**Hand-over note: robot arm for laser welding cells**

The customer is a specialist maker of laser welding cells that sells through dealers. They need a floor-mounted six-axis robot arm to carry the welding head along seams on frames and cabinets. Their present arm reaches too little, and the dealers can't repair it on site. They expect 400 a year. It is a middle-priced product: cost matters, but a stopped cell costs their users more.

What they asked for:

- Payload 35 kg, its centre up to 150 mm ahead of the tool flange and 100 mm off the flange's axis.
- Reach 1851 mm, from the base axis to the wrist centre.
- At least 150°/s on the base, shoulder and elbow, and 280°/s on the three wrist axes.
- The base turns at least 300° in all; the wrist tilts at least 110° each way.
- Repeatability ±0.1 mm.
- At most 300 kg, for the dealers' hoists.
- The foot stands on their floor plate, 400 mm square, with four M20 anchors on a 296 mm square.
- Tool interface ISO 9409-1-63-4-M6, and ten signal wires for the tool near the wrist.
- Drives and safety circuit sit in their cabinet, on 380 to 400 V. The arm has to keep its position count with the power off.
- IP54: welding dust, spatter and some splashing.
- With the power cut, it holds the full load in any pose.
- If a base, shoulder or elbow axis runs away at full speed, it must be stopped without scrapping a main link.
- A dealer can change the cable harness without taking a joint apart, and any memory batteries without unplugging the arm.

On our side: we are a machining and fitting shop. At this volume we can't pay off tooling meant for tens of thousands of parts, and our fitters work with a hoist and hand tools.

**Design reasoning**

## What 35 kg asks of each axis

The payload weighs 343 N. I put the flange 135 mm from the wrist centre, so the load's centre lies up to √(285² + 100²) = 302 mm from the wrist's axes. At full stretch it is up to 2,003 mm from the shoulder axis and 1,133 mm from the elbow axis. Link weights are estimates.

| Axis | Needed at rest, N m | Rated / peak, N m | Brake at joint, N m | Speed |
|---|---|---|---|---|
| J1 base | 0 | 980 / 2,450 | 2,499 | 180°/s |
| J2 shoulder | 687 + about 860 for links | 1,570 / 4,000 | 2,504 | 180°/s |
| J3 elbow | 389 + about 180 | 600 / 1,500 | 968 | 238°/s |
| J4 roll | 104 + about 5 | 111 / 281 | 175 | 480°/s |
| J5 tilt | 104 + about 5 | 111 / 178 | 225 | 330°/s |
| J6 flange | 34 | 66 / 120 | 104 | 407°/s |

Brake figures are motor brake times ratio, before losses. The bearings also see tilting: about 1,800 N m at J1 against 3,920 allowed, and 343 × 0.203 = 70 N m at J6 against 156. Moving loads add to this, so the controller must lower the acceleration for heavy, far-out loads.

## Where the 1851 mm comes from

The shoulder axis stands 150 mm ahead of the base axis and 455 mm up. The lower arm is 870 mm long. The forearm lies 225 mm above the elbow axis and runs 800 mm to the wrist centre: 150 + 870 + √(800² + 225²) = 1,851 mm.

| Choice | Taken | Rejected, and why |
|---|---|---|
| Elbow drive | At the elbow | At the shoulder, with a parallel link: moves 16.4 kg inward and saves 140 N m of some 1,550 at J2. But a parallelogram locks within 180° and this elbow turns 246°. |
| Lower arm | One, beside the shoulder | A fork: the J2 motor ends 298 mm from the middle plane, so the second arm would have to pass outside that. |
| Cables at J1 | Through a hollow reducer | Round the neck: 340° of a 270 mm neck is 801 mm of cable sliding in spatter. |
| J6 motor | In the wrist body | Behind the forearm: takes 1.5 kg off the wrist, but needs shafts and bevel gears, with their play, through J5. |

The single arm has a price: with the wrist turned sideways the load hangs up to 482 mm beside its middle plane and twists it with 343 × 0.482 = 165 N m. Between its openings the hollow section, 87 mm deep, at least 140 mm wide and with 10 mm walls, sees 165,000 / (2 × 130 × 77 × 10) = 0.8 MPa of shear, which is little; at the window and the core ports its strength has still to be worked out.

## Six drives

All motors are bought servo motors with brake and absolute encoder.

- **J1:** a 30-tooth pinion and a 102-tooth gear drive a hollow cycloidal reducer, 125:1 in all. The motor stands upright, 3° behind the side axis; this leaves 1.9 mm between its frame and the J2 motor's. Square to the side they would overlap by 5 mm.
- **J2 and J3:** the motor lies on the axis, into a cycloidal reducer of 125.2:1 and 121:1. Twelve M12 screws hold the arm to J2: 12 × 55 kN × 0.15 × 62 mm = 6.1 kN m, against a peak of 4.0.
- **J4:** a spur pair of 35 and 49 teeth and a hollow strain-wave reducer, 70:1. The motor lies below the axis, so the cables can pass through the middle.
- **J5:** a belt lets the motor sit 265 mm behind the tilt axis. At peak it pulls 178 / 80 / 0.0286 = 78 N. A slotted plate gives ±3 mm for tension.
- **J6:** a strain-wave reducer, 80:1, directly on the motor.

## Iron below, aluminium above

At 400 a year a sand-casting pattern pays and a die does not. Castings need draft, cores that can be held and cleaned out, and stock on every fitted face. The base stands still and the turret turns close to J1, so iron costs little there. Beyond the shoulder every kilogram loads J2.

| Pieces | Material | Process |
|---|---|---|
| Base | cast iron | sand cast, milled |
| Turret | ductile iron | sand cast, milled |
| Lower arm, elbow housing, forearm, wrist body, gear case, box lid, cast covers | aluminium A356 | sand cast, milled |
| J6 adapter, nose, side cap, clip boss, pulleys | aluminium 6061-T6 | turned; pulley teeth milled |
| Hatch, outlet plate, zero blocks, strap lug | aluminium 6061-T6 | milled |
| Flat caps, port covers | aluminium 5052-H32 | laser cut |
| Spur gears | 16MnCr5 | hobbed, hardened, ground |
| Cable tubes, stub axle | C45 | turned |
| Stop block, dog, pad and pins | C45, soft | milled or turned |
| Tool flange | 42CrMo4 | turned, drilled |
| Motor plate, pressure ring | S235 | laser cut |
| Battery tray | DC01 | laser cut, bent |
| Cable liner | acetal | turned |
| Gaskets | closed-cell foam | die cut |
| Battery board | FR4 | etched, soldered |

Reducers, bearings, seals, belt, clamps, glands, sockets and screws are bought.

## A runaway axis bends a bar

At full speed, load and reach J1 carries about 1,300 J. A stiff stop would pass that into the castings as a blow. Instead a soft steel bar on the turret, 33 × 19.8 mm, meets a post on the base. At 600 MPa it bends under 600 × 33 × 19.8² / 4 = 1,940 N m, and 1,300 / 1,940 = 0.67 rad, or 38°, uses up the energy. The bar is then replaced. Pins do the same at J2 and J3, for an estimated 1,060 and 500 J. At J3 the load alone brings 35 × (4.15 × 1.133)² / 2 = 387 J, and the links about 110; the two pins there, at 990 N m each, bend by 500 / 1,980 = 0.25 rad, or 14°; the weight's pull on the way has yet to be added. Polyurethane sleeves cushion slow touches.

The J2 pin meets its stops at 100° forward and 80° back. Stops much further out wouldn't save the arm. At 113.6° forward the elbow lies on the floor, its axis no higher than its drum's radius: 455 + 870 × cos 113.6° = 107 mm. At 90° back the bowed lower arm is 455 - 188 = 267 mm up, just over the J1 stop's 259 mm. The pin yields at 600 × 30³ / 6 = 2,700 N m. Near level the weight pulls on with up to 1,547 N m and adds 1,547 × 0.19 = 290 J, so the pin bends by 1,350 / 2,700 = 0.50 rad. Its end, 45 mm out, then gives 23 mm and the sleeve 4 mm, at least 141 mm from the axis: 27 / 141 = 0.19 rad, or 11°. So the arm halts by 111° and 91°, and full reach needs only 90°. At 111° the elbow's axis is still 455 + 870 × cos 111° = 143 mm up; at 91° the arm passes over the J1 stop at 455 - 187 - 260 × sin 1° = 263 mm. This holds only if the drive is cut when the pin meets its stop. If it pushes on with 4,000 N m, 2,700 × 141 / 45 - 1,547 - 4,000 = 2,913 N m are left to stop the arm, and 1,060 / 2,913 = 0.36 rad, or 21°, takes it to the floor. So far the stop circuit has no trigger for a runaway; it needs one. The rear stop is a steel pad, 64 mm high, on a cast lug. A lug cast that high would block the trunks; the pad stands beside them.

## Cables, dust and batteries

Power and signals run in separate trunks, held on both sides of every joint they cross. The J1 tube is 51 mm wide inside its guard bushes and takes trunks of 18 and 13 mm. The J4 tube is 24 mm: a 14 mm plug passes beside a 9 mm trunk. With split glands and clamps, each ready-plugged cable goes in whole.

The cast covers, the hatch and the outlet plate sit on 1.5 mm foam; steel rings round the screws stop it at 1 mm. Lip seals, O-rings and flange sealant close the grease rooms. Six backup cells ride on a drawer behind their own hatch, below the supply sockets. Two five-pole sockets on the forearm carry the tool's ten wires.

## Building and reaching it again

The J1 drive goes under the turret, the turret onto the base, and the carrier screws in from below. Motors, J2 reducer, stops and lower arm follow. The elbow is built on a bench and hung on the arm; then come forearm, wrist, belt, harness and covers. The J4 screws are reached through twelve plugged holes in the fork's root.

## Check against the brief

| Target | Verdict |
|---|---|
| 35 kg at 150 / 100 mm | To be tested: J2, J4 and J5 have only 1 to 2% in hand on estimated weights, and J3 5%; the links must be weighed and the sums redone |
| Reach 1851 mm | Met |
| 150 and 280°/s | Met: lowest are 180 and 330 |
| 300° base, ±110° wrist | Met: 340° and ±130° |
| ±0.1 mm | To be tested: play in the J1 gears alone gives 0.16 / 102 / 36.75 × 2,153 = 0.09 mm at the load |
| 300 kg | Met by estimate, 240 to 270 kg; to be weighed |
| Floor plate and anchors | Met: foot 350 mm square, holes on 296; the connector box overhangs the plate at the rear, 42 mm up |
| Tool interface, ten wires | Met; the sockets sit 278 mm behind the wrist centre |
| Cabinet, 380 to 400 V, position count | Met: 400 V motors, drives in the cabinet; each encoder's 2.6 Ah cell at 30 µA lasts 2.6 / 0.00003 = 86,700 h, or 9.9 years, less self-discharge |
| IP54 | To be tested; that leaves out spatter, against which the bare trunks at shoulder and elbow need sleeves, not in the model yet |
| Holds with power cut | Met: the tightest brake, J4, has 175 against 109 N m |
| Runaway | Missed where the forearm or the load strikes the floor or the work before a stop is met; elsewhere to be tested at J1, J2 and J3: by the sum above, if the drive is cut in time, the bent J2 pin holds the lower arm at 111° forward and 91° back, clear of the floor, the J1 stop and the connector box at any angle of J1 |
| Harness, batteries | Batteries met; harness change to be tried, as the lowest trunks must be drawn through the closed pedestal |
| Repair on site, hoist and hand tools | To be tried: a new J1 reducer means lifting the arm off its plate, as the carrier screws enter from below; the bearings and most locating pins are press fits |
| Middle price, 400 a year | Not costed: quotes and the customer's price limit are needed before release |

Weak spots, all still open:

- No hard stop keeps the forearm or the load off the floor or the work; there only the controller does, and in a runaway it may not. From an upright lower arm and a level forearm, J2 brings the tool flange to the floor at 68° forward: 455 + 1,095 × cos 68° - 935 × sin 68° = -2 mm. The customer has to know this before release, and be asked for a safe limit on position and speed in the cabinet, with the stopping distance worked out.
- J4 to J6 have no hard stops; at J4 and J5 only the controller protects the cables. Both need a stop, or a safe limit on their turn.
- Heavy loads at long reach move more slowly. By how much must be worked out and put to the customer.

design.py (build123d, millimetres) builds the pieces and their assembly, and ends with product, the parts list, where each made piece names the folder of its shop programs. Part 1 of 5:

FILE: design.py
"""Six-axis industrial arm, 35 kg payload, 1851 mm reach.

Each link is drawn in its own frame: x forward, y away from the lower arm's side, z up,
with the lower arm upright and the forearm level.
"""
import math
from functools import cache
from typing import NamedTuple

from build123d import *


# ---------------------------------------------------------------- axes
SHOULDER_X, SHOULDER_Z = 150, 455
ARM_LENGTH = 870
ELBOW_OFFSET = 225
FOREARM_LENGTH = 800
WRIST_LENGTH = 135
ARM_LEAN, FOREARM_RISE = 39, 18.5
RANGES = {"J1": (-170, 170), "J2": (-78, 98), "J3": (-160, 86), "J4": (-200, 200), "J5": (-130, 130), "J6": (-360, 360)}
# The controller keeps the links off each other, off the base and off the floor.

FLOOR = Location()
ARM = Pos(SHOULDER_X, 0, SHOULDER_Z) * Rot(0, -ARM_LEAN, 0)
ELBOW = ARM * Pos(0, 0, ARM_LENGTH) * Rot(0, ARM_LEAN - FOREARM_RISE, 0)
FOREARM = ELBOW * Pos(0, 0, ELBOW_OFFSET)
WRIST = FOREARM * Pos(FOREARM_LENGTH, 0, 0)

# ---------------------------------------------------------------- standards
PITCH = {3: 0.5, 4: 0.7, 5: 0.8, 6: 1, 8: 1.25, 10: 1.5, 12: 1.75, 16: 1.5, 20: 1.5, 25: 1.5, 32: 1.5}  # from M16 on, the fine pitch of glands and sockets
TAP_DRILL = {3: 2.5, 4: 3.3, 5: 4.2, 6: 5, 8: 6.8, 10: 8.5, 12: 10.2, 16: 14.5, 20: 18.5, 25: 23.5, 32: 30.5}
CLEAR = {3: 3.4, 4: 4.5, 5: 5.5, 6: 6.6, 8: 9, 10: 11, 12: 13.5}
HEAD = {3: 5.5, 4: 7, 5: 8.5, 6: 10, 8: 13, 10: 16, 12: 18}
KEY = {12: (4, 1.8), 14: (5, 2.3), 19: (6, 2.8), 22: (6, 2.8), 28: (8, 3.3)}  # DIN 6885: width, depth in the hub; keys are h9 and keyways H9, which leaves 0 to 0.07 of play
SHAFT_END = {14: (5, 12.5), 19: (6, 16), 22: (8, 19), 28: (10, 22)}  # DIN 332 D: the thread in the end of a shaft, and its depth
WASHER = {5: (5.3, 10, 1), 8: (8.4, 16, 1.6), 12: (13, 24, 2.5)}  # ISO 7089: bore, outside, thickness
POINT = 0.3  # height of a drill's point, per mm of diameter
LEAD_IN = 0.5
PLAY = 0.04  # comes off each pilot; its seat is H7
NOTCH = 3.175  # the width of a zero mark, and of the gauge key that goes into it
PRESS = 0.02  # a dowel's hole is so much smaller, a bearing's journal (m5) so much larger
DIAMOND_LAND, DIAMOND_FLANK = 0.25, 30  # of a diamond pin: the width of its two lands, as a share of the diameter, and the angle of its flats
COLLAR_D, COLLAR_T, COLLAR_ROOM = 1.5, 0.25, 0.3  # its collar, as shares of the diameter, and how far that lies under the joint face
FLOAT = 0.5  # behind the outer ring of each added bearing: the reducers' own bearings locate the shafts
FIT = True
STOCK = 3  # on the machined faces of castings
DRAFT = 1.2
GASKET, GASKET_GAP = 1.5, 1  # closed-cell foam, free and squeezed
SHIM = {4: 8, 5: 10}  # DIN 988: a steel ring in the gasket, round each screw, sets the gap and takes the screw's force
CORD, GROOVE_DEPTH, GROOVE_WIDTH = 2, 1.55, 2.8  # O-rings
BELOW = (Align.CENTER, Align.CENTER, Align.MAX)
ABOVE = (Align.CENTER, Align.CENTER, Align.MIN)


def on(way, level, a=0, b=0):
    """The plane that faces `way` at `level`; a, b are the other two coordinates of its origin, in the order x, y, z."""
    sign = 1 if way[0] == "+" else -1
    origin, x_dir, z_dir = {"X": ((level, a, b), (0, 1, 0), (sign, 0, 0)),
                            "Y": ((a, level, b), (1, 0, 0), (0, sign, 0)),
                            "Z": ((a, b, level), (1, 0, 0), (0, 0, sign))}[way[1]]
    return Plane(origin, x_dir, z_dir)


def polar(r, angle):
    return r * math.cos(math.radians(angle)), r * math.sin(math.radians(angle))


def clock(r, angle, x=0, z=0):
    """A place (x, z) at an angle forward of upright, seen from (x, z)."""
    up, forward = polar(r, angle)
    return x + forward, z + up


def ring(pcd, count, start=0):
    return [polar(pcd / 2, start + 360 * k / count) for k in range(count)]


def corners(w, h):
    return [(w / 2, h / 2), (-w / 2, h / 2), (-w / 2, -h / 2), (w / 2, -h / 2)]


def pair(w):
    return [(-w / 2, 0), (w / 2, 0)]


def flipped(points):
    """The same places, seen from the other side."""
    return [(x, -y) for x, y in points]


def round_j1(r, angle, z):
    """A plane that faces away from J1; its x points up."""
    return Plane((*polar(r, angle), z), (0, 0, 1), (*polar(1, angle), 0))


def round_j2(r, angle, y):
    """A plane that faces away from J2; its x lies along that axis."""
    (x, z), (dx, dz) = clock(r, angle, SHOULDER_X, SHOULDER_Z), clock(1, angle)
    return Plane((x, y, z), (0, 1, 0), (dx, 0, dz))


def spun(profile, place=Plane.XY):
    """The solid of a closed (r, z) profile, revolved about the plane's normal."""
    points = [p for p, q in zip(profile, profile[1:] + profile[:1]) if math.dist(p, q) > 1e-6]
    section = Face(Wire.make_polygon([(r, 0, z) for r, z in points]))
    return Solid.revolve(section, 360, Axis.Z).moved(place.location)


def peg(place, d, height, draft=DRAFT):
    """A round boss with draft."""
    return spun([(0, 0), (d / 2, 0), (d / 2 - height * math.tan(math.radians(draft)), height), (0, height)], place)


def slab(place, w, h, r, height, draft=DRAFT):
    """A boss with round corners and draft."""
    less = height * math.tan(math.radians(draft))
    with BuildPart() as boss:
        for level, inset in ((0, 0), (height, less)):
            with BuildSketch(place.offset(level)):
                RectangleRounded(w - 2 * inset, h - 2 * inset, max(r - inset, 1))
        loft(ruled=True)
    return boss.part


def prism(place, points, reach):
    """A polygon on the plane, drawn out `reach` to both sides."""
    section = Face(Wire.make_polygon([place.offset(-reach).from_local_coords(p) for p in points]))
    return Solid.extrude(section, place.z_dir * 2 * reach)


def drafted(place, low, high, reach):
    """What lies between two levels of the plane's x, with draft from its y = 0 to `reach` on both sides."""
    more = reach * math.tan(math.radians(DRAFT))
    return prism(place, [(low, -reach), (high, -reach), (high + more, 0), (high, reach), (low, reach), (low - more, 0)], 1000)


def loop(points):
    return Wire([Edge.make_spline([Vector(p) for p in points], periodic=True, parameters=list(range(len(points) + 1)))])


# ---------------------------------------------------------------- machined features
class Holes(NamedTuple):
    """Like holes into a face. kind: "drill" (through), "blind", "tap", "tap through", "ream" or "spot" (a flat-bottomed one).
    sink: counterbore (d, depth); over: how far metal stands above the face; cone: diameter of a 90 degree countersink."""
    face: Plane
    at: list
    d: float
    depth: float
    kind: str = "drill"
    sink: tuple = None
    over: float = 0
    cone: float = 0

    @property
    def drilled(self):
        """Diameter and full depth of the drilled hole."""
        if self.kind.startswith("tap"):
            return TAP_DRILL[self.d], self.depth + 2.5 * PITCH[self.d] * (self.kind == "tap")
        return (round(self.d - 0.1, 1), self.depth + 1) if self.kind == "ream" else (self.d, self.depth)

    def solids(self):
        d, depth = self.drilled
        mouth, sunk = self.sink or (self.d, 0)
        tip = depth + POINT * d * (self.kind != "spot")
        profile = [(0, self.over), (mouth / 2, self.over), (mouth / 2, -sunk), (self.d / 2, -sunk), (self.d / 2, -self.depth), (d / 2, -self.depth), (d / 2, -depth), (0, -tip)]
        if not self.sink:
            profile[1:4] = [(self.cone / 2, 0), (self.d / 2, (self.d - self.cone) / 2)] if self.cone else profile[1:2]
        tool = spun(profile)
        return [tool.moved(place) for place in self.places()]

    def places(self, height=0):
        return [self.face.location * Pos(x, y, height) for x, y in self.at]


def pin_hole(face, at, d, depth):
    """For a diamond pin: reamed for its shank, counterbored for its collar."""
    return Holes(face, at, d - PRESS, depth, "ream", (COLLAR_D * d + 1, COLLAR_T * d + COLLAR_ROOM))


class Seat(NamedTuple):
    """A stepped bore: (d, depth) from the widest on; (d, depth, FIT) has a lead-in, and is finished to H7. Depth 0 faces a boss."""
    face: Plane
    steps: list
    over: float = 0

    def solids(self):
        profile, top = [(0, self.over)], self.over
        for d, depth, *fit in self.steps:
            profile += [(d / 2 + LEAD_IN, top), (d / 2, top - LEAD_IN)] if fit else [(d / 2, top)]
            profile.append((d / 2, top := -depth))
        return [spun(profile + [(0, top)], self.face)]


class Flat(NamedTuple):
    """A milled flat, w by h with corners of r; all above it is cut away, as high as `over`."""
    face: Plane
    w: float
    h: float
    r: float
    over: float

    def solids(self):
        return [slab(self.face, self.w, self.h, self.r, self.over, 0)]


class Notch(NamedTuple):
    """A zero mark: a narrow slot from one place on a face to another."""
    face: Plane
    start: tuple
    end: tuple
    depth: float
    over: float = 0

    def solids(self):
        with BuildPart() as slot:
            with BuildSketch(self.face.offset(self.over)):
                SlotCenterPoint((Vector(self.start) + Vector(self.end)) / 2, self.end, NOTCH)
            extrude(amount=-self.over - self.depth)
        return [slot.part]


class Post(NamedTuple):
    """Round steps (d, depth) from the thinnest on, with a chamfered top; all round them is cut away, out to the diameter `clear`."""
    face: Plane
    steps: list
    clear: float
    edge: float = LEAD_IN

    def solids(self):
        profile, top = [(self.steps[0][0] / 2 - self.edge, 0)], -self.edge
        for d, depth in self.steps:
            profile += [(d / 2, top), (d / 2, top := -depth)]
        return [spun(profile + [(self.clear / 2, top), (self.clear / 2, 0)], self.face)]


def cutters(features):
    return [solid for feature in features.values() for solid in feature.solids()]


class Round(NamedTuple):
    """A turned shape along z: steps (d, from, to) outside and inside, with all outer edges chamfered."""
    outside: list
    inside: list = ()
    edge: float = LEAD_IN

    def contour(self, inner=False):
        steps, s, points = (self.inside, -1, []) if inner else (self.outside, 1, [])
        ends = self.outside[0][1], self.outside[-1][2]
        for k, (d, z0, z1) in enumerate(steps):
            for z, way, other in ((z0, 1, k - 1), (z1, -1, k + 1)):
                free = s * (d - steps[other][0]) > 2 * self.edge if 0 <= other < len(steps) else z in ends
                points += [(d / 2 - s * self.edge, z), (d / 2, z + way * self.edge)][::way] if free and self.edge else [(d / 2, z)]
        return points

    def profile(self):
        low, high, bore = self.outside[0][1], self.outside[-1][2], self.contour(True)
        if not bore:
            return [(0, low), *self.contour(), (0, high)]
        top = [(0, high), (0, bore[-1][1])] * (bore[-1][1] < high)
        bottom = [(0, bore[0][1]), (0, low)] * (bore[0][1] > low)
        return self.contour() + top + bore[::-1] + bottom


def turned(shape, features=None):
    with BuildPart() as piece:
        with BuildSketch(Plane.XZ):
            Polygon(*shape.profile(), align=None)
        revolve(axis=Axis.Z)
        if features:
            add(cutters(features), mode=Mode.SUBTRACT)
    return piece.part


def grooved(shape, groove, features=None):
    """A turned shape with a groove (d, from, to) round it."""
    d, low, high = groove
    with BuildPart() as piece:
        add(turned(shape, features))
        add(spun([(d / 2, low), (d, low), (d, high), (d / 2, high)]), mode=Mode.SUBTRACT)
    return piece.part


def casting(form, rooms, features):
    with BuildPart() as piece:
        add(form)
        for room in rooms:
            add(room, mode=Mode.SUBTRACT)
        for feature in features.values():
            add(feature.solids(), mode=Mode.SUBTRACT)
    return piece.part


# ---------------------------------------------------------------- servo motors: flange at z = 0, shaft toward +z, sockets on +x
class Motor(NamedTuple):
    frame: float
    pilot: float
    pcd: float
    screw: int
    flange: float
    shaft: int
    shaft_length: float
    stator: float
    brake: float
    encoder: float
    socket: float
    grams: float
    name: str

    @property
    def bolts(self):
        return ring(self.pcd, 4, 45)

    @property
    def sockets(self):
        """Where the power and brake lead and the encoder lead leave: (x, y, z)."""
        x, z = self.frame / 2 + self.socket, -self.stator - self.brake / 2
        return [(x, 0, z + 9), (x, 0, z - 35)] if self.frame > 120 else [(x, -self.frame / 7, z), (x, self.frame / 7, z)]


SERVO = "400 V, IP65, with shaft seal and 23-bit absolute encoder"
BIG = Motor(155, 130, 165, 10, 16, 28, 50, 150, 50, 52, 14, 15000, f"AC servo motor 3.1 kW 14.8 Nm, 4000 rpm at most, 155 flange, 20 Nm brake, {SERVO}")
MID = Motor(110, 95, 130, 8, 12, 22, 45, 140, 55, 45, 16, 7500, f"AC servo motor 1.8 kW 6 Nm, 5000 rpm at most, 110 flange, 8 Nm brake, {SERVO}")
SMALL = Motor(80, 70, 90, 6, 8, 19, 30, 72, 33, 25, 12, 2900, f"AC servo motor 750 W 2.4 Nm, 6000 rpm at most, 80 flange, 2.5 Nm brake, {SERVO}")
TINY = Motor(60, 50, 70, 5, 7, 14, 30, 62, 30, 23, 1, 1500, f"AC servo motor 400 W 1.27 Nm, 6000 rpm at most, 60 flange, 1.3 Nm brake, {SERVO}")

# ---------------------------------------------------------------- J1: hollow cycloidal reducer, size 120C, and a spur stage
J1_FACE, NECK_TOP, TURRET_SEAT, J1_MOTOR_Z = 205, 236, 262, 346
J1_MODULE, J1_GEAR_TEETH, J1_PINION_TEETH, J1_RATIO = 2, 102, 30, 36.75
J1_MOTOR_ANGLE = 3  # behind the y axis, to clear the J2 motor
J1_MOTOR_X, J1_MOTOR_Y = polar(J1_MODULE * (J1_GEAR_TEETH + J1_PINION_TEETH) / 2, 90 + J1_MOTOR_ANGLE)
J1_GEAR_Z, J1_BEARING_Z, J1_SEAL_Z, DECK_UNDER = 296, 320, 332, 180
J1_CASE_BOLTS, J1_OUTPUT_BOLTS, J1_DOWEL = ring(233, 14), ring(140, 9), [polar(70, 180)]
J1_GEAR_BOLTS, J1_TUBE_BOLTS = ring(96, 6), ring(76, 4, 45)
J1_CASE = Round([(199, 8, 33), (250 - PLAY, 33, 57), (199, 57, 70)], [(176.2, 8, 25), (186.2, 25, 55), (176.2, 55, 70)])
J1_OUTPUT = Round([(176 - PLAY, 0, 25.1), (186, 25.1, 54.9), (176, 54.9, 73)], [(96, 0, 3), (71, 3, 44.9), (93.2, 44.9, 73)])
J1_INPUT = Round([(93, 45, 73), (78, 73, 83), (110, 83, 91), (80 - PLAY, 91, 115), (75 + PRESS, 115, 125)], [(66, 45, 125)])
J1_GEAR_WIDTH, J1_PINION_WIDTH = 18, 20
J1_GEAR = Round([(J1_MODULE * (J1_GEAR_TEETH + 2), 0, J1_GEAR_WIDTH)], [(80, 0, 10), (112, 10, J1_GEAR_WIDTH)])
J1_GEAR_CUTS = {"bolt holes": Holes(on("+Z", 10), J1_GEAR_BOLTS, CLEAR[6], 10),
                "lightening holes": Holes(on("+Z", J1_GEAR_WIDTH), ring(152, 8), 25, J1_GEAR_WIDTH)}
J1_PINION = Round([(J1_MODULE * (J1_PINION_TEETH + 2), 0, J1_PINION_WIDTH), (48, J1_PINION_WIDTH, 40)], [(BIG.shaft, 0, 40)])
J1_PINION_CUTS = {"set screw": Holes(on("+X", 24, 0, 30), [(0, 0)], 6, 8, "tap through")}
J1_TUBE = Round([(88, -5, 0), (62 - PLAY, 0, 12), (60, 12, 176)], [(54, -5, 176)])
J1_TUBE_GROOVE = (59, 5, 7.65)  # for the O-ring that keeps the grease in
J1_TUBE_CUTS = {"screw holes": Holes(on("-Z", -5), J1_TUBE_BOLTS, CLEAR[5], 5)}

# ---------------------------------------------------------------- J2: cycloidal reducer, size 160N; z = 0 at the case's seat
J2_SEAT_Y, J2_FACE_Y, J2_MOTOR_Y, J2_SEAL_Y, J2_RATIO = -25, -105, 46, 32, 125.2
J2_CASE_BOLTS, J2_OUTPUT_BOLTS, J2_DOWEL = ring(219, 16), ring(124, 12, 15), [(36, 0)]
J2_CASE = Round([(200 - PLAY, -17, 0), (238, 0, 20), (196, 20, 72)], [(170.2, -17, 5), (182.2, 5, 50), (170.2, 50, 72)])
J2_OUTPUT = Round([(170, -22, 5.1), (182, 5.1, 49.9), (170 - PLAY, 49.9, 80)], [(45.2, -22, 0.1), (32, 0.1, 80)])
J2_SHAFT_END = J2_SEAT_Y - J2_MOTOR_Y + BIG.shaft_length  # a draw bolt pulls the input gear against it
J2_INPUT = Round([(45, -66, 0), (30, 0, 28)], [(BIG.shaft, -66, J2_SHAFT_END), (CLEAR[10], J2_SHAFT_END, 28)])

# ---------------------------------------------------------------- J3: cycloidal reducer, size 60N
J3_SEAT_Y, J3_FACE_Y, J3_MOTOR_Y, J3_SEAL_Y, J3_RATIO = -85, -140, -42, -56, 121
J3_CASE_BOLTS, J3_OUTPUT_BOLTS, J3_DOWEL = ring(168, 16), ring(94, 6), [(24, 0)]
J3_CASE = Round([(151 - PLAY, -11, 0), (183, 0, 15), (150, 15, 47)], [(130.2, -11, 4), (140.2, 4, 34), (130.2, 34, 47)])
J3_OUTPUT = Round([(130, -15, 4.1), (140, 4.1, 33.9), (130 - PLAY, 33.9, 55)], [(35.2, -15, 8.1), (26, 8.1, 55)])
J3_SHAFT_END = J3_SEAT_Y - J3_MOTOR_Y + MID.shaft_length
J3_INPUT = Round([(35, -38, 8), (24, 8, 28)], [(MID.shaft, -38, J3_SHAFT_END), (CLEAR[8], J3_SHAFT_END, 28)])

# ---------------------------------------------------------------- J4: hollow strain-wave reducer, size 32, and a spur stage
J4_SEAT_X, J4_FACE_X, J4_BACK_X, J4_MOTOR_X, J4_GEAR_X, J4_BEARING_X = 268, 296, 240, 146, 160, 186
J4_MODULE, J4_GEAR_TEETH, J4_PINION_TEETH, J4_WIDTH, J4_RATIO = 1.5, 49, 35, 16, 50
J4_MOTOR_DROP = J4_MODULE * (J4_GEAR_TEETH + J4_PINION_TEETH) / 2
J4_CASE_BOLTS, J4_DOWEL = ring(132, 12, 15), [(42, 0)]
J4_OUTPUT_BOLTS = [(y, z) for y, z in ring(96, 16, 11.25) if abs(y) < 42]  # the twelve that a driver reaches between the arms of the fork
J4_GEAR_BOLTS, J4_TUBE_BOLTS = ring(50, 4, 45), ring(50, 3, 60)
J4_BACK_BOLTS = [polar(50, a) for a in (35, 145, 200, 340)]
J4_CASE = Round([(78 - PLAY, -31, -28), (120 - PLAY, -28, 0), (142, 0, 12)], [(45.2, -31, -14), (106.2, -14, 4), (100.2, 4, 12)])
J4_OUTPUT = Round([(106, -13.9, 3.9), (100, 3.9, 13), (112 - PLAY, 13, 28)], [(45.2, -13.9, -10), (82.2, -10, 6), (45.2, 6, 18), (34, 18, 28)])
J4_INPUT = Round([(40 - PLAY, -78, -72), (64, -72, -62), (45, -62, -9.9), (82, -9.9, 5.9), (45, 5.9, 17)], [(35, -78, 17)])
J4_GEAR = Round([(J4_MODULE * (J4_GEAR_TEETH + 2), 0, J4_WIDTH), (64, J4_WIDTH, 26), (60 + PRESS, 26, 36)], [(40, 0, 36)])
J4_GEAR_CUTS = {"bolt holes": Holes(on("-Z", 0), J4_GEAR_BOLTS, CLEAR[4], 36)}
J4_PINION = Round([(38, -10, 0), (J4_MODULE * (J4_PINION_TEETH + 2), 0, J4_WIDTH)], [(SMALL.shaft, -10, J4_WIDTH)])
J4_PINION_CUTS = {"set screw": Holes(on("+X", 19, 0, -5.5), [(0, 0)], 4, 8, "tap through")}
J4_TUBE = Round([(32, -156, 0), (60, 0, 3)], [(27, -156, 3)])
J4_TUBE_CUTS = {"screw holes": Holes(on("+Z", 3), J4_TUBE_BOLTS, CLEAR[3], 3)}
# The gear case's z runs from the motor's face to the reducer's back.
CASE_LENGTH, CASE_D, CASE_PLATE, CASE_LOBE_D, CASE_LOBE = J4_BACK_X - J4_MOTOR_X, 118, 16, 76, 40
CASE_JUNCTION_Y, CASE_SHOULDER = 40, J4_BEARING_X - FLOAT - J4_MOTOR_X
GEAR_CASE_CUTS = {
    "front face and bearing seat": Seat(on("+Z", CASE_LENGTH), [(CASE_D + 8, 0), (78, CASE_LENGTH - CASE_SHOULDER, FIT)], STOCK + 1),
    "gear room": Seat(on("+Z", CASE_SHOULDER), [(77.5, CASE_SHOULDER - 9)]),
    "back face": Flat(on("-Z", 0, 0, -22), 140, 190, 32, STOCK + 1),
    "motor seat": Seat(on("-Z", 0, 0, -J4_MOTOR_DROP), [(SMALL.pilot, 3.5, FIT), (64, 34)]),
    "seal seat": Seat(on("-Z", 0), [(42, 5, FIT), (35, 10)]),
    "motor screws": Holes(on("-Z", 0, 0, -J4_MOTOR_DROP), SMALL.bolts, 6, 12, "tap"),
    "bolt holes": Holes(on("-Z", 0), flipped(J4_BACK_BOLTS), CLEAR[5], CASE_LENGTH, sink=(10, CASE_LENGTH - 32)),
    "junction screws": Holes(on("-Z", 0, 0, CASE_JUNCTION_Y + 4), pair(44), 4, 11, "tap"),
    "grease ports": Holes(on("-Z", 0), pair(60), 8, 12, "tap through"),
}

# ---------------------------------------------------------------- J5: HTD 5M belt and a strain-wave reducer, size 25
J5_SEAT_Y, WRIST_SIDE, J5_MOTOR_Y, BELT_CENTRES, J5_RATIO = -65, 44, -56, 265, 80
J5_MOTOR_X = FOREARM_LENGTH - BELT_CENTRES
J5_CASE_BOLTS, J5_OUTPUT_BOLTS, J5_DOWEL = ring(102, 16), ring(74, 16, 11.25), [(-37, 0)]
PRESSURE_RING = (83, 62, 1.9)  # outside, bore, thickness: the steel under the heads of the output screws
J5_CASE = Round([(110, -8, 0), (92 - PLAY, 0, 15)], [(20.2, -8, -3), (88.2, -3, 6), (86.2, 6, 15)])
J5_OUTPUT = Round([(88, -2.9, 5.9), (86, 5.9, 21), (60 - PLAY, 21, 24)], [(60.2, -2.9, 12.1)])
J5_INPUT = Round([(12 - PLAY, -15.5, -9), (20, -9, -2.9), (60, -2.9, 12)])
BELT_PITCH, BELT_WIDTH, BELT_BACK, BELT_Y, PITCH_LINE = 5, 9, 1.7, -76, 0.57
TOOTH_GAP, TOOTH_DEPTH, TOOTH_TIP = 3.175, 2.2, 0.48  # HTD 5M: the groove, and the radius at its mouth
DRIVEN_TEETH, DRIVER_TEETH = 36, 32
DRIVEN_D, DRIVER_D = (round(n * BELT_PITCH / math.pi - 2 * PITCH_LINE, 2) for n in (DRIVEN_TEETH, DRIVER_TEETH))
DRIVEN_Y, DRIVER_Y = -74, -64
DRIVEN = Round([(62, 0, 1.5), (DRIVEN_D, 1.5, 12)], [(12, 0, 7), (20, 7, 12)], 0.3)
DRIVER = Round([(38, 0, 11), (DRIVER_D, 11, 21.5), (56, 21.5, 23)], [(SMALL.shaft, 0, 23)], 0.3)
DRIVER_CUTS = {"set screw": Holes(on("+X", 19, 0, 5), [(0, 0)], 4, 8, "tap through")}
PLATE_W, PLATE_H, PLATE_T, PLATE_SLOT, PLATE_BOLTS = 132, 96, 6.35, 6, corners(112, 72)
PLATE_CUTS = {"motor seat": Seat(on("+Z", PLATE_T), [(SMALL.pilot, PLATE_T + 0.5, FIT)]),
              "motor screws": Holes(on("+Z", PLATE_T), SMALL.bolts, 6, PLATE_T, "tap through")}
AXLE_BOLTS, LINER_BOLTS = ring(102, 8, 22.5), [(0, -31), (0, 31)]
AXLE = Round([(70 + PRESS, -31, -21), (75, -21, -18), (92 - PLAY, -18, 0), (110, 0, 7)], [(50, -31, 7)])
AXLE_CUTS = {"screw holes": Holes(on("+Z", 7), AXLE_BOLTS, CLEAR[4], 7), "liner screws": Holes(on("+Z", 7), LINER_BOLTS, 3, 6, "tap")}
LINER = Round([(49.8, -36, 0), (72, 0, 2)], [(44, -36, 2)], 0.8)
LINER_CUTS = {"screw holes": Holes(on("+Z", 2), LINER_BOLTS, CLEAR[3], 2)}

# ---------------------------------------------------------------- J6: strain-wave reducer, size 25; x from the wrist centre
J6_MOTOR_X, BARREL_END, J6_SEAT_X, J6_FACE_X, J6_SEAL_X, J6_RATIO = 74, 88, 98, 119, 123, 80
J6_CASE_BOLTS, J6_OUTPUT_BOLTS, J6_DOWEL = ring(96, 8, 22.5), ring(29, 8, 22.5), [polar(24, 90)]  # the case's screws pass through the adapter into the wrist body
J6_PILOT, ADAPTER_PILOT = 67, 84
J6_CASE = Round([(J6_PILOT - PLAY, -8, 0), (107, 0, 8), (86, 8, 18)], [(60.2, -8, 7), (79.2, 7, 14), (73.2, 14, 18)])
J6_OUTPUT = Round([(79, 7.1, 13.9), (73, 13.9, 21), (16 - PLAY, 21, 23)], [(24.2, 7.1, 9.5), (10, 9.5, 15)])
J6_SHAFT_END = J6_MOTOR_X - J6_SEAT_X + TINY.shaft_length  # a screw pulls the wave generator against it
J6_INPUT = Round([(30, -18, -4.9), (60, -4.9, 6.9), (24, 6.9, 9)], [(TINY.shaft, -18, J6_SHAFT_END), (CLEAR[5], J6_SHAFT_END, 9)])
ADAPTER = Round([(ADAPTER_PILOT - PLAY, -14, 0), (110 - PLAY, 0, 10)], [(TINY.pilot, -14, 1.5), (J6_PILOT, 1.5, 10)])
NOSE_SCREW_Z, NOSE_ANGLES = 5, (30, 150, 270)
ADAPTER_CUTS = {"bolt holes": Holes(on("+Z", 10), J6_CASE_BOLTS, CLEAR[5], 10),
                "motor screws": Holes(on("-Z", -14), TINY.bolts, 5, 9, "tap"),
                **{f"nose screw {k + 1}": Holes(round_j1(55, a, NOSE_SCREW_Z), [(0, 0)], 3, 6.5, "tap") for k, a in enumerate(NOSE_ANGLES)}}
NOSE_D, NOSE_LENGTH, NOSE_EDGE, NOSE_SEAM = 116, 43, 4, (114.8, 18, 19.1)
NOSE = Round([(NOSE_D, 0, NOSE_LENGTH)], [(110, 0, 29), (84, 29, J6_SEAL_X - BARREL_END), (95, J6_SEAL_X - BARREL_END, NOSE_LENGTH)])
NOSE_CUTS = {f"screw hole {k + 1}": Holes(round_j1(NOSE_D / 2, a, NOSE_SCREW_Z), [(0, 0)], CLEAR[3], 4, cone=7.1) for k, a in enumerate(NOSE_ANGLES)}
NOSE_MARK = Holes(on("+Z", NOSE_LENGTH), [polar(51, 270)], 2, 1, "blind")
FLANGE_T = WRIST_LENGTH - J6_FACE_X
# ISO 9409-1-63-4-M6: rim 80 h8, recess 40 H7, four M6 and a dowel 6 H7 on a circle of 63
FLANGE = Round([(80, 0, FLANGE_T)], [(16, 0, 5), (40, 5, FLANGE_T)])
FLANGE_CUTS = {"tool screws": Holes(on("+Z", FLANGE_T), ring(63, 4, 45), 6, 10, "tap"),
               "tool dowel": Holes(on("+Z", FLANGE_T), [polar(31.5, 270)], 6, 7, "ream"),
               "bolt holes": Holes(on("+Z", 5), J6_OUTPUT_BOLTS, CLEAR[5], 5),
               "dowel": pin_hole(on("-Z", 0), flipped(J6_DOWEL), 4, 6),
               "zero mark": Holes(round_j1(40, 270, FLANGE_T - 2), [(0, 0)], 2, 1, "blind")}

# ---------------------------------------------------------------- stops and lugs
# The hard stops of J1, J2 and J3 lie 0.5 to 4 degrees beyond the controller's ranges; J4, J5 and J6 have none. A sleeve cushions a slow touch.
# At full speed, load and reach a bar of soft C45 bends, at about 600 MPa, takes up the arm's energy and is then replaced; its seat stays whole:
#   J1, 1300 J: the dog bends by 38 degrees under 1940 Nm. Its 41 kN go into the base by two hardened dowels, 38 kN each.
#   J2, 1350 J with the weight's share: the pin bends by 29 degrees under 2700 Nm.  J3, 500 J: two pins bend by 14 degrees under 990 Nm each.
# The drives' peak torques, 16, 28 and 12 kN at the stops, leave no set in them.
SLEEVE_D, SLEEVE_SEAT, SLEEVE_LENGTH, PIN_COLLAR = 32, 24.4, 18, 8
STOP_SLEEVE = Round([(SLEEVE_D, 0, SLEEVE_LENGTH)], [(24, 0, SLEEVE_LENGTH)], 1)
J3_SHANK, J3_SHANK_DEPTH, PIN_GRIP, J2_SHANK, J2_SHANK_DEPTH, J2_PIN_NECK = 22, 38, 10, 30, 60, 25
STOP_PIN = Round([(J3_SHANK - PLAY, -J3_SHANK_DEPTH, 0), (28, 0, PIN_COLLAR), (26, PIN_COLLAR, 28)], [(CLEAR[8], -J3_SHANK_DEPTH, PIN_GRIP), (14, PIN_GRIP, 28)])
SHOULDER_PIN = Round([(J2_SHANK - PLAY, -J2_SHANK_DEPTH, J2_PIN_NECK), (26, J2_PIN_NECK, 45)])
STOP_GROOVE, SHOULDER_GROOVE = ((SLEEVE_SEAT, z, z + SLEEVE_LENGTH) for z in (PIN_COLLAR, J2_PIN_NECK))  # the sleeve is stretched over the lip that each leaves
J1_STOP_ANGLE, J1_STOP_Z, J1_STOP_R, LUG_ANGLE, LUG_Z, NECK_FLAT = 20, 226, 157, -58, 198, 132
STOP_BLOCK, STOP_POST = (66, 78, 42), 27  # high with its post, wide, standing out; the post's height
STOP_BLOCK_BOLTS, STOP_DOWELS, STOP_DOWEL = [(-19, -13), (-19, 13)], [(-19, -29), (-19, 29)], (12, 36)
STOP_BLOCK_CUTS = {"screw holes": Holes(on("+Z", STOP_BLOCK[2]), STOP_BLOCK_BOLTS, CLEAR[10], STOP_BLOCK[2], sink=(17, 11)),
                   "zero mark": Notch(on("+Z", STOP_BLOCK[2]), (-35, 0), (8, 0), 2),
                   "dowel holes": Holes(on("-Z", 0), STOP_DOWELS, STOP_DOWEL[0] + PRESS, 19, "ream"),
                   "post": Post(on("+X", STOP_BLOCK[0] / 2, 0, J1_STOP_R - NECK_FLAT), [(SLEEVE_SEAT, STOP_POST - PIN_COLLAR), (30, STOP_POST)], 96)}
DOG_SLOT, DOG_ANGLE, DOG_Z, DOG_FLAT, DOG_ROOT, DOG_SINK = 20, J1_STOP_ANGLE + 180, 292, 128, 298, 7  # it is let into the turret above its root
DOG, DOG_BOLTS = (108, DOG_SLOT - 0.2, 33), [(28, 0), (45, 0)]
DOG_CUTS = {"screw holes": Holes(on("+Z", DOG[2]), DOG_BOLTS, CLEAR[6], DOG[2], sink=(11, DOG_SINK))}
BLOCK_EDGE = 1.5
# Each axis has a zero mark on both of its links: notches for a gauge key from J1 to J5, dimples at J6. With the marks in line the motor stands within
# its right turn, and the cabinet keeps the encoder's angle in that turn. The two zero blocks are set by the key at the works, and then screwed tight.
ZERO_BLOCK, ZERO_BOLTS, J1_ZERO_Z, J2_ZERO_ANGLE, J2_ZERO_Y, TURRET_FLAT, DRUM_FLAT = (30, 36, 20), [(0, -10), (0, 10)], 292, 82, -47, 131, 139
ZERO_BLOCK_CUTS = {"screw holes": Holes(on("+Z", ZERO_BLOCK[2]), ZERO_BOLTS, CLEAR[5], ZERO_BLOCK[2], sink=(9.5, 6)),
                   "zero mark": Notch(on("+Z", ZERO_BLOCK[2]), *pair(ZERO_BLOCK[0] + 4), 3)}
# The lug is a clevis: the eye of a strap that ties back the supply cables hangs on the screw across its slit.
LUG, LUG_SLIT, LUG_SLIT_DEPTH, LUG_BOLT = (38, 34, 46), 3.2, 30, [(-9, 0)]
LUG_CUTS = {"fixing hole": Holes(on("+Z", LUG[2]), LUG_BOLT, CLEAR[6], LUG[2], sink=(11, 18)),
            "pin hole": Holes(on("+X", LUG[0] / 2, 0, 33), [(0, 0)], CLEAR[6], 12.4, "spot", (11, 6.5)),
            "pin thread": Holes(on("+X", 3.4, 0, 33), [(0, 0)], 6, 8, "tap through")}
LUG_SLIT_X = 5
J2_PIN_R, J2_PIN_ANGLE, J2_PIN_Y, J2_LUG_ANGLES, J2_LUG_END = 160, 18, -115, (131, -98), -88
# The pin stops at 100 forward, on the first lug, and at 80 back, on a pad that stands on the second one, beside the trunks. Bent, it holds the arm by 111 and 91, if the drive is cut.
J2_PAD, J2_PAD_AT, J2_PAD_Z, J2_PAD_SINK, J2_PAD_BOLTS = (44, 28, 64), (-2, -74), 450, 38, [(-11, 5), (11, 5)]
J2_PAD_CUTS = {"screw holes": Holes(on("+Z", J2_PAD[2]), J2_PAD_BOLTS, CLEAR[6], J2_PAD[2], sink=(11, J2_PAD_SINK))}
J3_PIN_R, J3_PIN_ANGLES, J3_LUG_ANGLE, J3_LUG_Y = 124, (152, 232), 49, -100  # the second pin, at the arm's back

# ---------------------------------------------------------------- harness
# Power and signal trunk in each stretch. In the first, 36 power cores of 1.5 to 0.5 mm2 make a bundle of 12, and 18 with screen and jacket.
BASE_TRUNKS, ARM_TRUNKS, FORE_TRUNKS, BOND_D, J6_LEAD_D = (18, 13), (13, 12), (9, 9), 4, 5


class Clamp(NamedTuple):
    """A split cable clamp: its length along the cables, its width and its height; its holes (place across, cable); its screws."""
    size: tuple
    holes: list
    screw: int
    bolts: list
    rise: float  # of the holes over its foot


HARNESS_CLAMP = Clamp((26, 68, 26), [(-16, ARM_TRUNKS[0]), (16, ARM_TRUNKS[1]), (28, BOND_D)], 6, [(0, 0)], 14)
J1_CLAMP = Clamp((20, 64, 44), [(11, BASE_TRUNKS[0]), (-11, BASE_TRUNKS[1])], 5, [(0, -26), (0, 26)], 30)
J4_CLAMP = Clamp((16, 34, 36), [(9, FORE_TRUNKS[0]), (-9, FORE_TRUNKS[1])], 5, [(0, 0)], 28)

# ---------------------------------------------------------------- base
FOOT, FOOT_R, FOOT_UNDER, FOOT_TOP, PAD, ANCHORS, ANCHOR_D = 350, 32, 11, 32, 84, 296, 22
NECK_D, FLARE_TOP, BASE_WALL = 276, 168, 11
# z, half width, fullness in front, fullness behind
FLARE = [(28, 171, 2.6, 3.1), (36, 163, 2.6, 3.1), (62, 158, 2.5, 2.9), (105, 149, 2.3, 2.5), (145, 139, 2.05, 2.1), (FLARE_TOP, 132, 2, 2)]
BOX_X, BOX_W, BOX_BOTTOM, BOX_TOP, BOX_NOTCH, BOX_MOUTH = -238, 202, 42, 178, -200, (158, 104)
BOX_Z, MOUTH_R, LID_R = (BOX_BOTTOM + BOX_TOP) / 2, 12, 14
LID, LID_DEPTH, LID_WALL, LID_BOLTS = (194, 132), 25, 13, corners(176, 84)
SOCKETS, SOCKET_RISE, SOCKET_HOLE, SOCKET_FLANGE, SOCKET_BOLTS = pair(76), 21, 42, 4, corners(39.7, 39.7)  # MIL-DTL-5015, shell 28
BOX_BOLT, BOX_HOLE, BULKHEAD_X = (-218, -82), (-122, -86), -135
BOX_ROOF, BOX_LEDGE, LID_PAD = 15, 3, (36, 1.5)  # the roof stands back from the sides where it would overhang the sand
INLET_ANGLE, INLET_R, INLET_Z, INLET_RISER = 100, 134, 192, 42  # grease enters under the J1 reducer, and leaves above it by the turret's ports
WELL_FLOOR, WELL_DRAINS = J1_FACE + 2, ring(220, 6, 50)  # the drains also hold the base on the mill
BASE_CUTS = {
    "foot pads": Flat(on("-Z", 0), FOOT + 30, FOOT + 30, 32, STOCK + 1),
    "deck underside": Seat(on("-Z", DECK_UNDER), [(170, 0), (62, 30, FIT)], STOCK + 1),
    "tube screws": Holes(on("-Z", DECK_UNDER), J1_TUBE_BOLTS, 5, 13, "tap"),
    "drains": Holes(on("-Z", DECK_UNDER - STOCK), flipped(WELL_DRAINS), CLEAR[6], WELL_FLOOR - DECK_UNDER + STOCK),
    "neck and reducer seat": Seat(on("+Z", NECK_TOP), [(NECK_D + 10, 0), (254, 14), (198, NECK_TOP - J1_FACE - 4), (176, NECK_TOP - J1_FACE, FIT)], STOCK + 1),
    "reducer bolts": Holes(on("+Z", J1_FACE), J1_OUTPUT_BOLTS, CLEAR[12], J1_FACE - DECK_UNDER),
    "dowel": pin_hole(on("+Z", J1_FACE), J1_DOWEL, 8, 12),
    "grease riser": Holes(on("+Z", J1_FACE), [polar(INLET_RISER, INLET_ANGLE)], CLEAR[6], J1_FACE - INLET_Z, "blind"),
    "anchor holes": Holes(on("+Z", FOOT_TOP), corners(ANCHORS, ANCHORS), ANCHOR_D, FOOT_TOP + 1, sink=(38, 2), over=6),  # for M20
    "earth bolt": Holes(on("+Z", BOX_TOP), [BOX_BOLT], 8, 12, "tap", (20, 1), 1),
    "hose hole": Holes(on("+Z", BOX_TOP), [BOX_HOLE], 8, 6, "tap", (16, 1), 1),
    "box face": Flat(on("-X", BOX_X, 0, BOX_Z), BOX_W + 40, BOX_TOP - BOX_BOTTOM + 40, 32, STOCK + 4),
    "pry slot": Flat(on("-X", BOX_X + 10, -BOX_W / 2 - 5, 58), 20, 30, 5, 11),
    "lid screws": Holes(on("-X", BOX_X, 0, BOX_Z), LID_BOLTS, 5, 13, "tap"),
    "earth screw": Holes(on("-X", BULKHEAD_X, 0, BOX_Z + SOCKET_RISE), [(0, 0)], 5, 8, "tap", (29, 0), 3),
    "gland holes": Holes(on("-X", BULKHEAD_X, 0, BOX_Z + SOCKET_RISE), SOCKETS, 32, BASE_WALL, "tap through", (44, 0), 3),
    "stop flat": Flat(round_j1(NECK_FLAT, J1_STOP_ANGLE, J1_STOP_Z - 10), 50, 112, 8, 9),
    "stop screws": Holes(round_j1(NECK_FLAT, J1_STOP_ANGLE, J1_STOP_Z), STOP_BLOCK_BOLTS, 10, 22, "tap"),
    "stop dowels": Holes(round_j1(NECK_FLAT, J1_STOP_ANGLE, J1_STOP_Z), STOP_DOWELS, STOP_DOWEL[0] - PRESS, 19, "ream"),
    "lug flat": Flat(round_j1(NECK_FLAT, LUG_ANGLE, LUG_Z), 40, 84, 8, 8),
    "lug screw": Holes(round_j1(NECK_FLAT, LUG_ANGLE, LUG_Z), LUG_BOLT, 6, 14, "tap"),
    "grease inlet": Holes(round_j1(INLET_R, INLET_ANGLE, INLET_Z), [(0, 0)], 12, 12, "tap", (20, 0), 4),
    "grease way": Holes(round_j1(INLET_R, INLET_ANGLE, INLET_Z), [(0, 0)], TAP_DRILL[12], INLET_R - INLET_RISER + 2, "blind"),
}
# The lid's z runs outward from its joint face, and its y upward.
# The backup cells come out of it on a drawer, which hangs on the hatch
HATCH, HATCH_Y, HATCH_MOUTH, HATCH_R, HATCH_SINK, HATCH_BOLTS = (166, 50, 10), -31, (138, 36), 5, 4, corners(152, 26)
TRAY_T, TRAY_W, TRAY_LENGTH, TRAY_LEG, TRAY_Y, TRAY_BOLTS = 1.52, 132, 112, 22, -15, pair(110)
HATCH_CUTS = {"screw holes": Holes(on("+Z", HATCH[2]), HATCH_BOLTS, CLEAR[4], HATCH[2], sink=(8, HATCH_SINK)),
              "tray screws": Holes(on("-Z", 0), TRAY_BOLTS, 3, 5.5, "tap")}
LID_CUTS = {
    "joint face": Flat(on("-Z", 0), LID[0] + 30, LID[1] + 30, 32, STOCK + 1),
    "outer face": Flat(on("+Z", LID_DEPTH), LID[0] + 30, LID[1] + 30, 32, STOCK + 1),
    "screw holes": Holes(on("+Z", LID_DEPTH), LID_BOLTS, CLEAR[5], LID_DEPTH, sink=(9.5, 6)),
    "hatch screws": Holes(on("+Z", LID_DEPTH, 0, HATCH_Y), HATCH_BOLTS, 4, 8.5, "tap"),
    **{f"socket hole {k + 1}": Seat(on("+Z", LID_DEPTH, x, SOCKET_RISE), [(SOCKET_HOLE, LID_WALL + 2)]) for k, (x, _) in enumerate(SOCKETS)},
    "socket screws": Holes(on("+Z", LID_DEPTH), [(x + u, SOCKET_RISE + v) for x, _ in SOCKETS for u, v in SOCKET_BOLTS], 4, 7.5, "tap"),
}
BOARD, BOARD_T, BOARD_HOLES, BOARD_Y, STANDOFF = (130, 86), 1.6, corners(120, 76), 66, 8
CELLS = [(17.8 * (k - 2.5), 9) for k in range(6)]
HOLDER, HOLDER_PEGS, CELL_AXIS = (16.6, 57, 14), [(-6, -23.25), (6, 23.25)], 9


@cache
def flare(wall=0):
    """The pedestal's skirt: round at the neck, fuller toward the foot."""
    def section(z, half, front, rear):
        points = []
        for k in range(24):
            c, s = polar(1, 15 * k + 180)
            n = front + (rear - front) * (1 - c) / 2
            r = (half - wall) / (abs(c) ** n + abs(s) ** n) ** (1 / n)
            points.append((r * c, r * s, z))
        return loop(points)
    rows = [(FOOT_UNDER - 1, *FLARE[2][1:]), *FLARE[2:4], (DECK_UNDER - STOCK, *FLARE[-1][1:])] if wall else FLARE
    return Solid.make_loft([section(*row) for row in rows])


def box_notch():
    """What is missing under the connector box, where it overhangs the foot."""
    with BuildPart() as notch:
        with Locations((BOX_NOTCH, 0, BOX_BOTTOM)):
            Box(120, BOX_W + 60, 80, align=(Align.MAX, Align.CENTER, Align.MAX))
        fillet(notch.edges().filter_by(Axis.Y).group_by(Axis.Z)[-1].sort_by(Axis.X)[-1], 14)
    return notch.part


@cache
def base_form():
    with BuildPart() as form:
        add(slab(on("+Z", FOOT_UNDER), FOOT, FOOT, FOOT_R, FOOT_TOP - FOOT_UNDER))
        fillet(form.edges().group_by(Axis.Z)[-1], 3)
        add([slab(on("-Z", FOOT_UNDER, x, y), PAD, PAD, FOOT_R - 1, FOOT_UNDER + STOCK, 6) for x, y in corners(FOOT - PAD - 2, FOOT - PAD - 2)])
        add(peg(on("+Z", FOOT_TOP), NECK_D + 2, NECK_TOP + STOCK - FOOT_TOP))
        add(flare())
        add(slab(on("+Z", 60, *polar(114, J1_STOP_ANGLE)).rotated((0, 0, J1_STOP_ANGLE)), 52, STOP_BLOCK[1] + 18, 6, NECK_TOP + STOCK - 60))  # carries the stop
        length = -BOX_X + STOCK + 3 - 40
        for more, top, edge in ((0, BOX_TOP, 5), (BOX_LEDGE, BOX_TOP - BOX_ROOF, 1.5)):
            box = slab(on("+Z", FOOT_UNDER, -40 - length / 2), length - more, BOX_W + 2 * more, 6, top - FOOT_UNDER)
            add(box.fillet(edge, box.edges().group_by(Axis.Z)[-1]))
    return form.part


@cache
def base_rooms():
    """The pedestal's hollow, and the connector box, which a bulkhead shuts off from it."""
    with BuildPart() as pedestal:
        add(flare(BASE_WALL))
        add(slab(on("-X", BULKHEAD_X + BASE_WALL, 0, BOX_Z + 10), BOX_W - 4, BOX_TOP - BOX_BOTTOM + 20, 16, 60, 0), mode=Mode.SUBTRACT)
        add(spun([(0, FLARE_TOP), (28, FLARE_TOP), (28, J1_FACE + STOCK), (85, J1_FACE + STOCK), (85, J1_FACE + 4 + STOCK), (94, J1_FACE + 4 + STOCK), (97, WELL_FLOOR),
                  (124, WELL_FLOOR), (124, NECK_TOP + 5), (0, NECK_TOP + 5)]))
        add([slab(round_j1(103, J1_STOP_ANGLE, J1_FACE), 32, STOP_BLOCK[1] + 6, 4, 28, 0), peg(on("+X", BULKHEAD_X, 0, BOX_Z + SOCKET_RISE), 20, BASE_WALL + 4, 0)],
            mode=Mode.SUBTRACT)  # pads behind the screws of the stop and of the earth lead
    with BuildPart() as box:
        add(slab(on("+X", BOX_X - 10, 0, BOX_Z), *BOX_MOUTH, MOUTH_R, 40, 0))
        depth = BULKHEAD_X - 2 - BOX_X - 28
        add([slab(on("+X", BOX_X + 28, 0, BOX_Z - drop), BOX_W - narrower, BOX_TOP - BOX_BOTTOM - lower, 12, depth, 0) for drop, narrower, lower in ((0, 50, 22), (10, 26, 46))])
    return [pedestal.part, box.part]


def make_base():
    return casting(base_form(), [box_notch(), *base_rooms()], BASE_CUTS)


def lid_form():
    with BuildPart() as form:
        add(slab(on("+Z", -STOCK), *LID, LID_R, LID_DEPTH + STOCK + 2, 2))
        fillet(form.edges().group_by(Axis.Z)[-1], 4)
        add(slab(on("+Z", -STOCK), LID[0] + 2 * LID_PAD[1], LID_PAD[0], 2, LID_DEPTH - 2, 2))  # a pad on each side
    return form.part


def lid_room():
    with BuildPart() as room:
        add(slab(on("+Z", -STOCK - 1), *BOX_MOUTH, MOUTH_R, LID_DEPTH - LID_WALL + STOCK + 1, 2))
        fillet(room.edges().group_by(Axis.Z)[-1], 3)
        add(slab(on("+Z", 0, 0, HATCH_Y), *HATCH_MOUTH, HATCH_R, LID_DEPTH + 2, 0))
    return room.part


def make_box_lid():
    return casting(lid_form(), [lid_room()], LID_CUTS)


def make_lid_gasket():
    with BuildPart() as gasket:
        with BuildSketch():
            RectangleRounded(LID[0] - 1, LID[1] - 1, LID_R)
            RectangleRounded(*BOX_MOUTH, MOUTH_R, mode=Mode.SUBTRACT)
            with Locations(*LID_BOLTS):
                Circle(SHIM[5] / 2, mode=Mode.SUBTRACT)
        extrude(amount=GASKET)
    return gasket.part


def make_hatch_gasket():
    with BuildPart() as gasket:
        with BuildSketch():
            RectangleRounded(*HATCH[:2], HATCH_R)
            RectangleRounded(*HATCH_MOUTH, HATCH_R, mode=Mode.SUBTRACT)
            with Locations(*HATCH_BOLTS):
                Circle(SHIM[4] / 2, mode=Mode.SUBTRACT)
        extrude(amount=GASKET)
    return gasket.part


TRAY_HOLES = [(x, BOARD_Y + y) for x, y in BOARD_HOLES]
STANDOFF_HOLE = 4.2


def make_battery_tray():
    """The shelf lies on z = 0 and runs along +y; its leg stands against y = 0."""
    with BuildPart() as tray:
        with BuildSketch(Plane.YZ) as section:
            Polygon((0, 0), (TRAY_LENGTH, 0), (TRAY_LENGTH, TRAY_T), (TRAY_T, TRAY_T), (TRAY_T, TRAY_LEG), (0, TRAY_LEG), align=None)
            fillet(section.vertices().sort_by_distance((TRAY_T, TRAY_T, 0))[0], TRAY_T)
            fillet(section.vertices().sort_by_distance((0, 0, 0))[0], 2 * TRAY_T)
        extrude(amount=TRAY_W / 2, both=True)
        with Locations(*TRAY_HOLES):
            Hole(STANDOFF_HOLE / 2)
        with Locations(*[on("-Y", 0, x, y - TRAY_Y) for x, y in TRAY_BOLTS]):
            Hole(CLEAR[3] / 2, 2 * TRAY_T)
    return tray.part


def make_battery_board():
    with BuildPart() as board:
        with BuildSketch():
            Rectangle(*BOARD)
            with Locations(*BOARD_HOLES):
                Circle(1.6, mode=Mode.SUBTRACT)
            with Locations(*CELLS):
                with Locations(*HOLDER_PEGS):
                    Circle(1.32, mode=Mode.SUBTRACT)
        extrude(amount=BOARD_T)
    return board.part


# ---------------------------------------------------------------- turret
TURRET_D, TURRET_LIP, DECK_TOP, GEAR_ROOM_D = 268, 4, 352, 212
DRUM_D, DRUM_NEAR, DRUM_FAR, MOTOR_BOSS_D = 286, -58, 12, 206
PEDESTAL = [(60, 268), (138, 268), (38, 345)]  # corners of the web under the drum

MOTOR_SHELF, SHELF_END, SHELF_UNDER, LOBE_D, LOBE_UNDER = 170, 214, 322, 96, 282
JUNCTION_AT, JUNCTION_Z, JUNCTION_BOLTS, J1_CLAMP_X, CLAMP_ANGLE, CLAMP_Y = (-104, -4), 347, [(0, -48), (0, 48)], -60, -65, -22
DOG_PAD = [(100, 0), (118, 62), (150, 24), (150, -30), (143, -52), (102, -85)]  # outward and sideways
BAND, BAND_AT, RIM_SCREWS = (52, 78), (-28, 305), [clock(131, angle) for angle in (8, 72, 104)]
TURRET_PORTS = [(11, 294), (11, 328)]
J2_FACE = on("-Y", J2_SEAT_Y, SHOULDER_X, SHOULDER_Z)
J2_MOTOR_FACE = on("+Y", J2_MOTOR_Y, SHOULDER_X, SHOULDER_Z)
J1_MOTOR_FACE = on("+Z", J1_MOTOR_Z, J1_MOTOR_X, J1_MOTOR_Y)
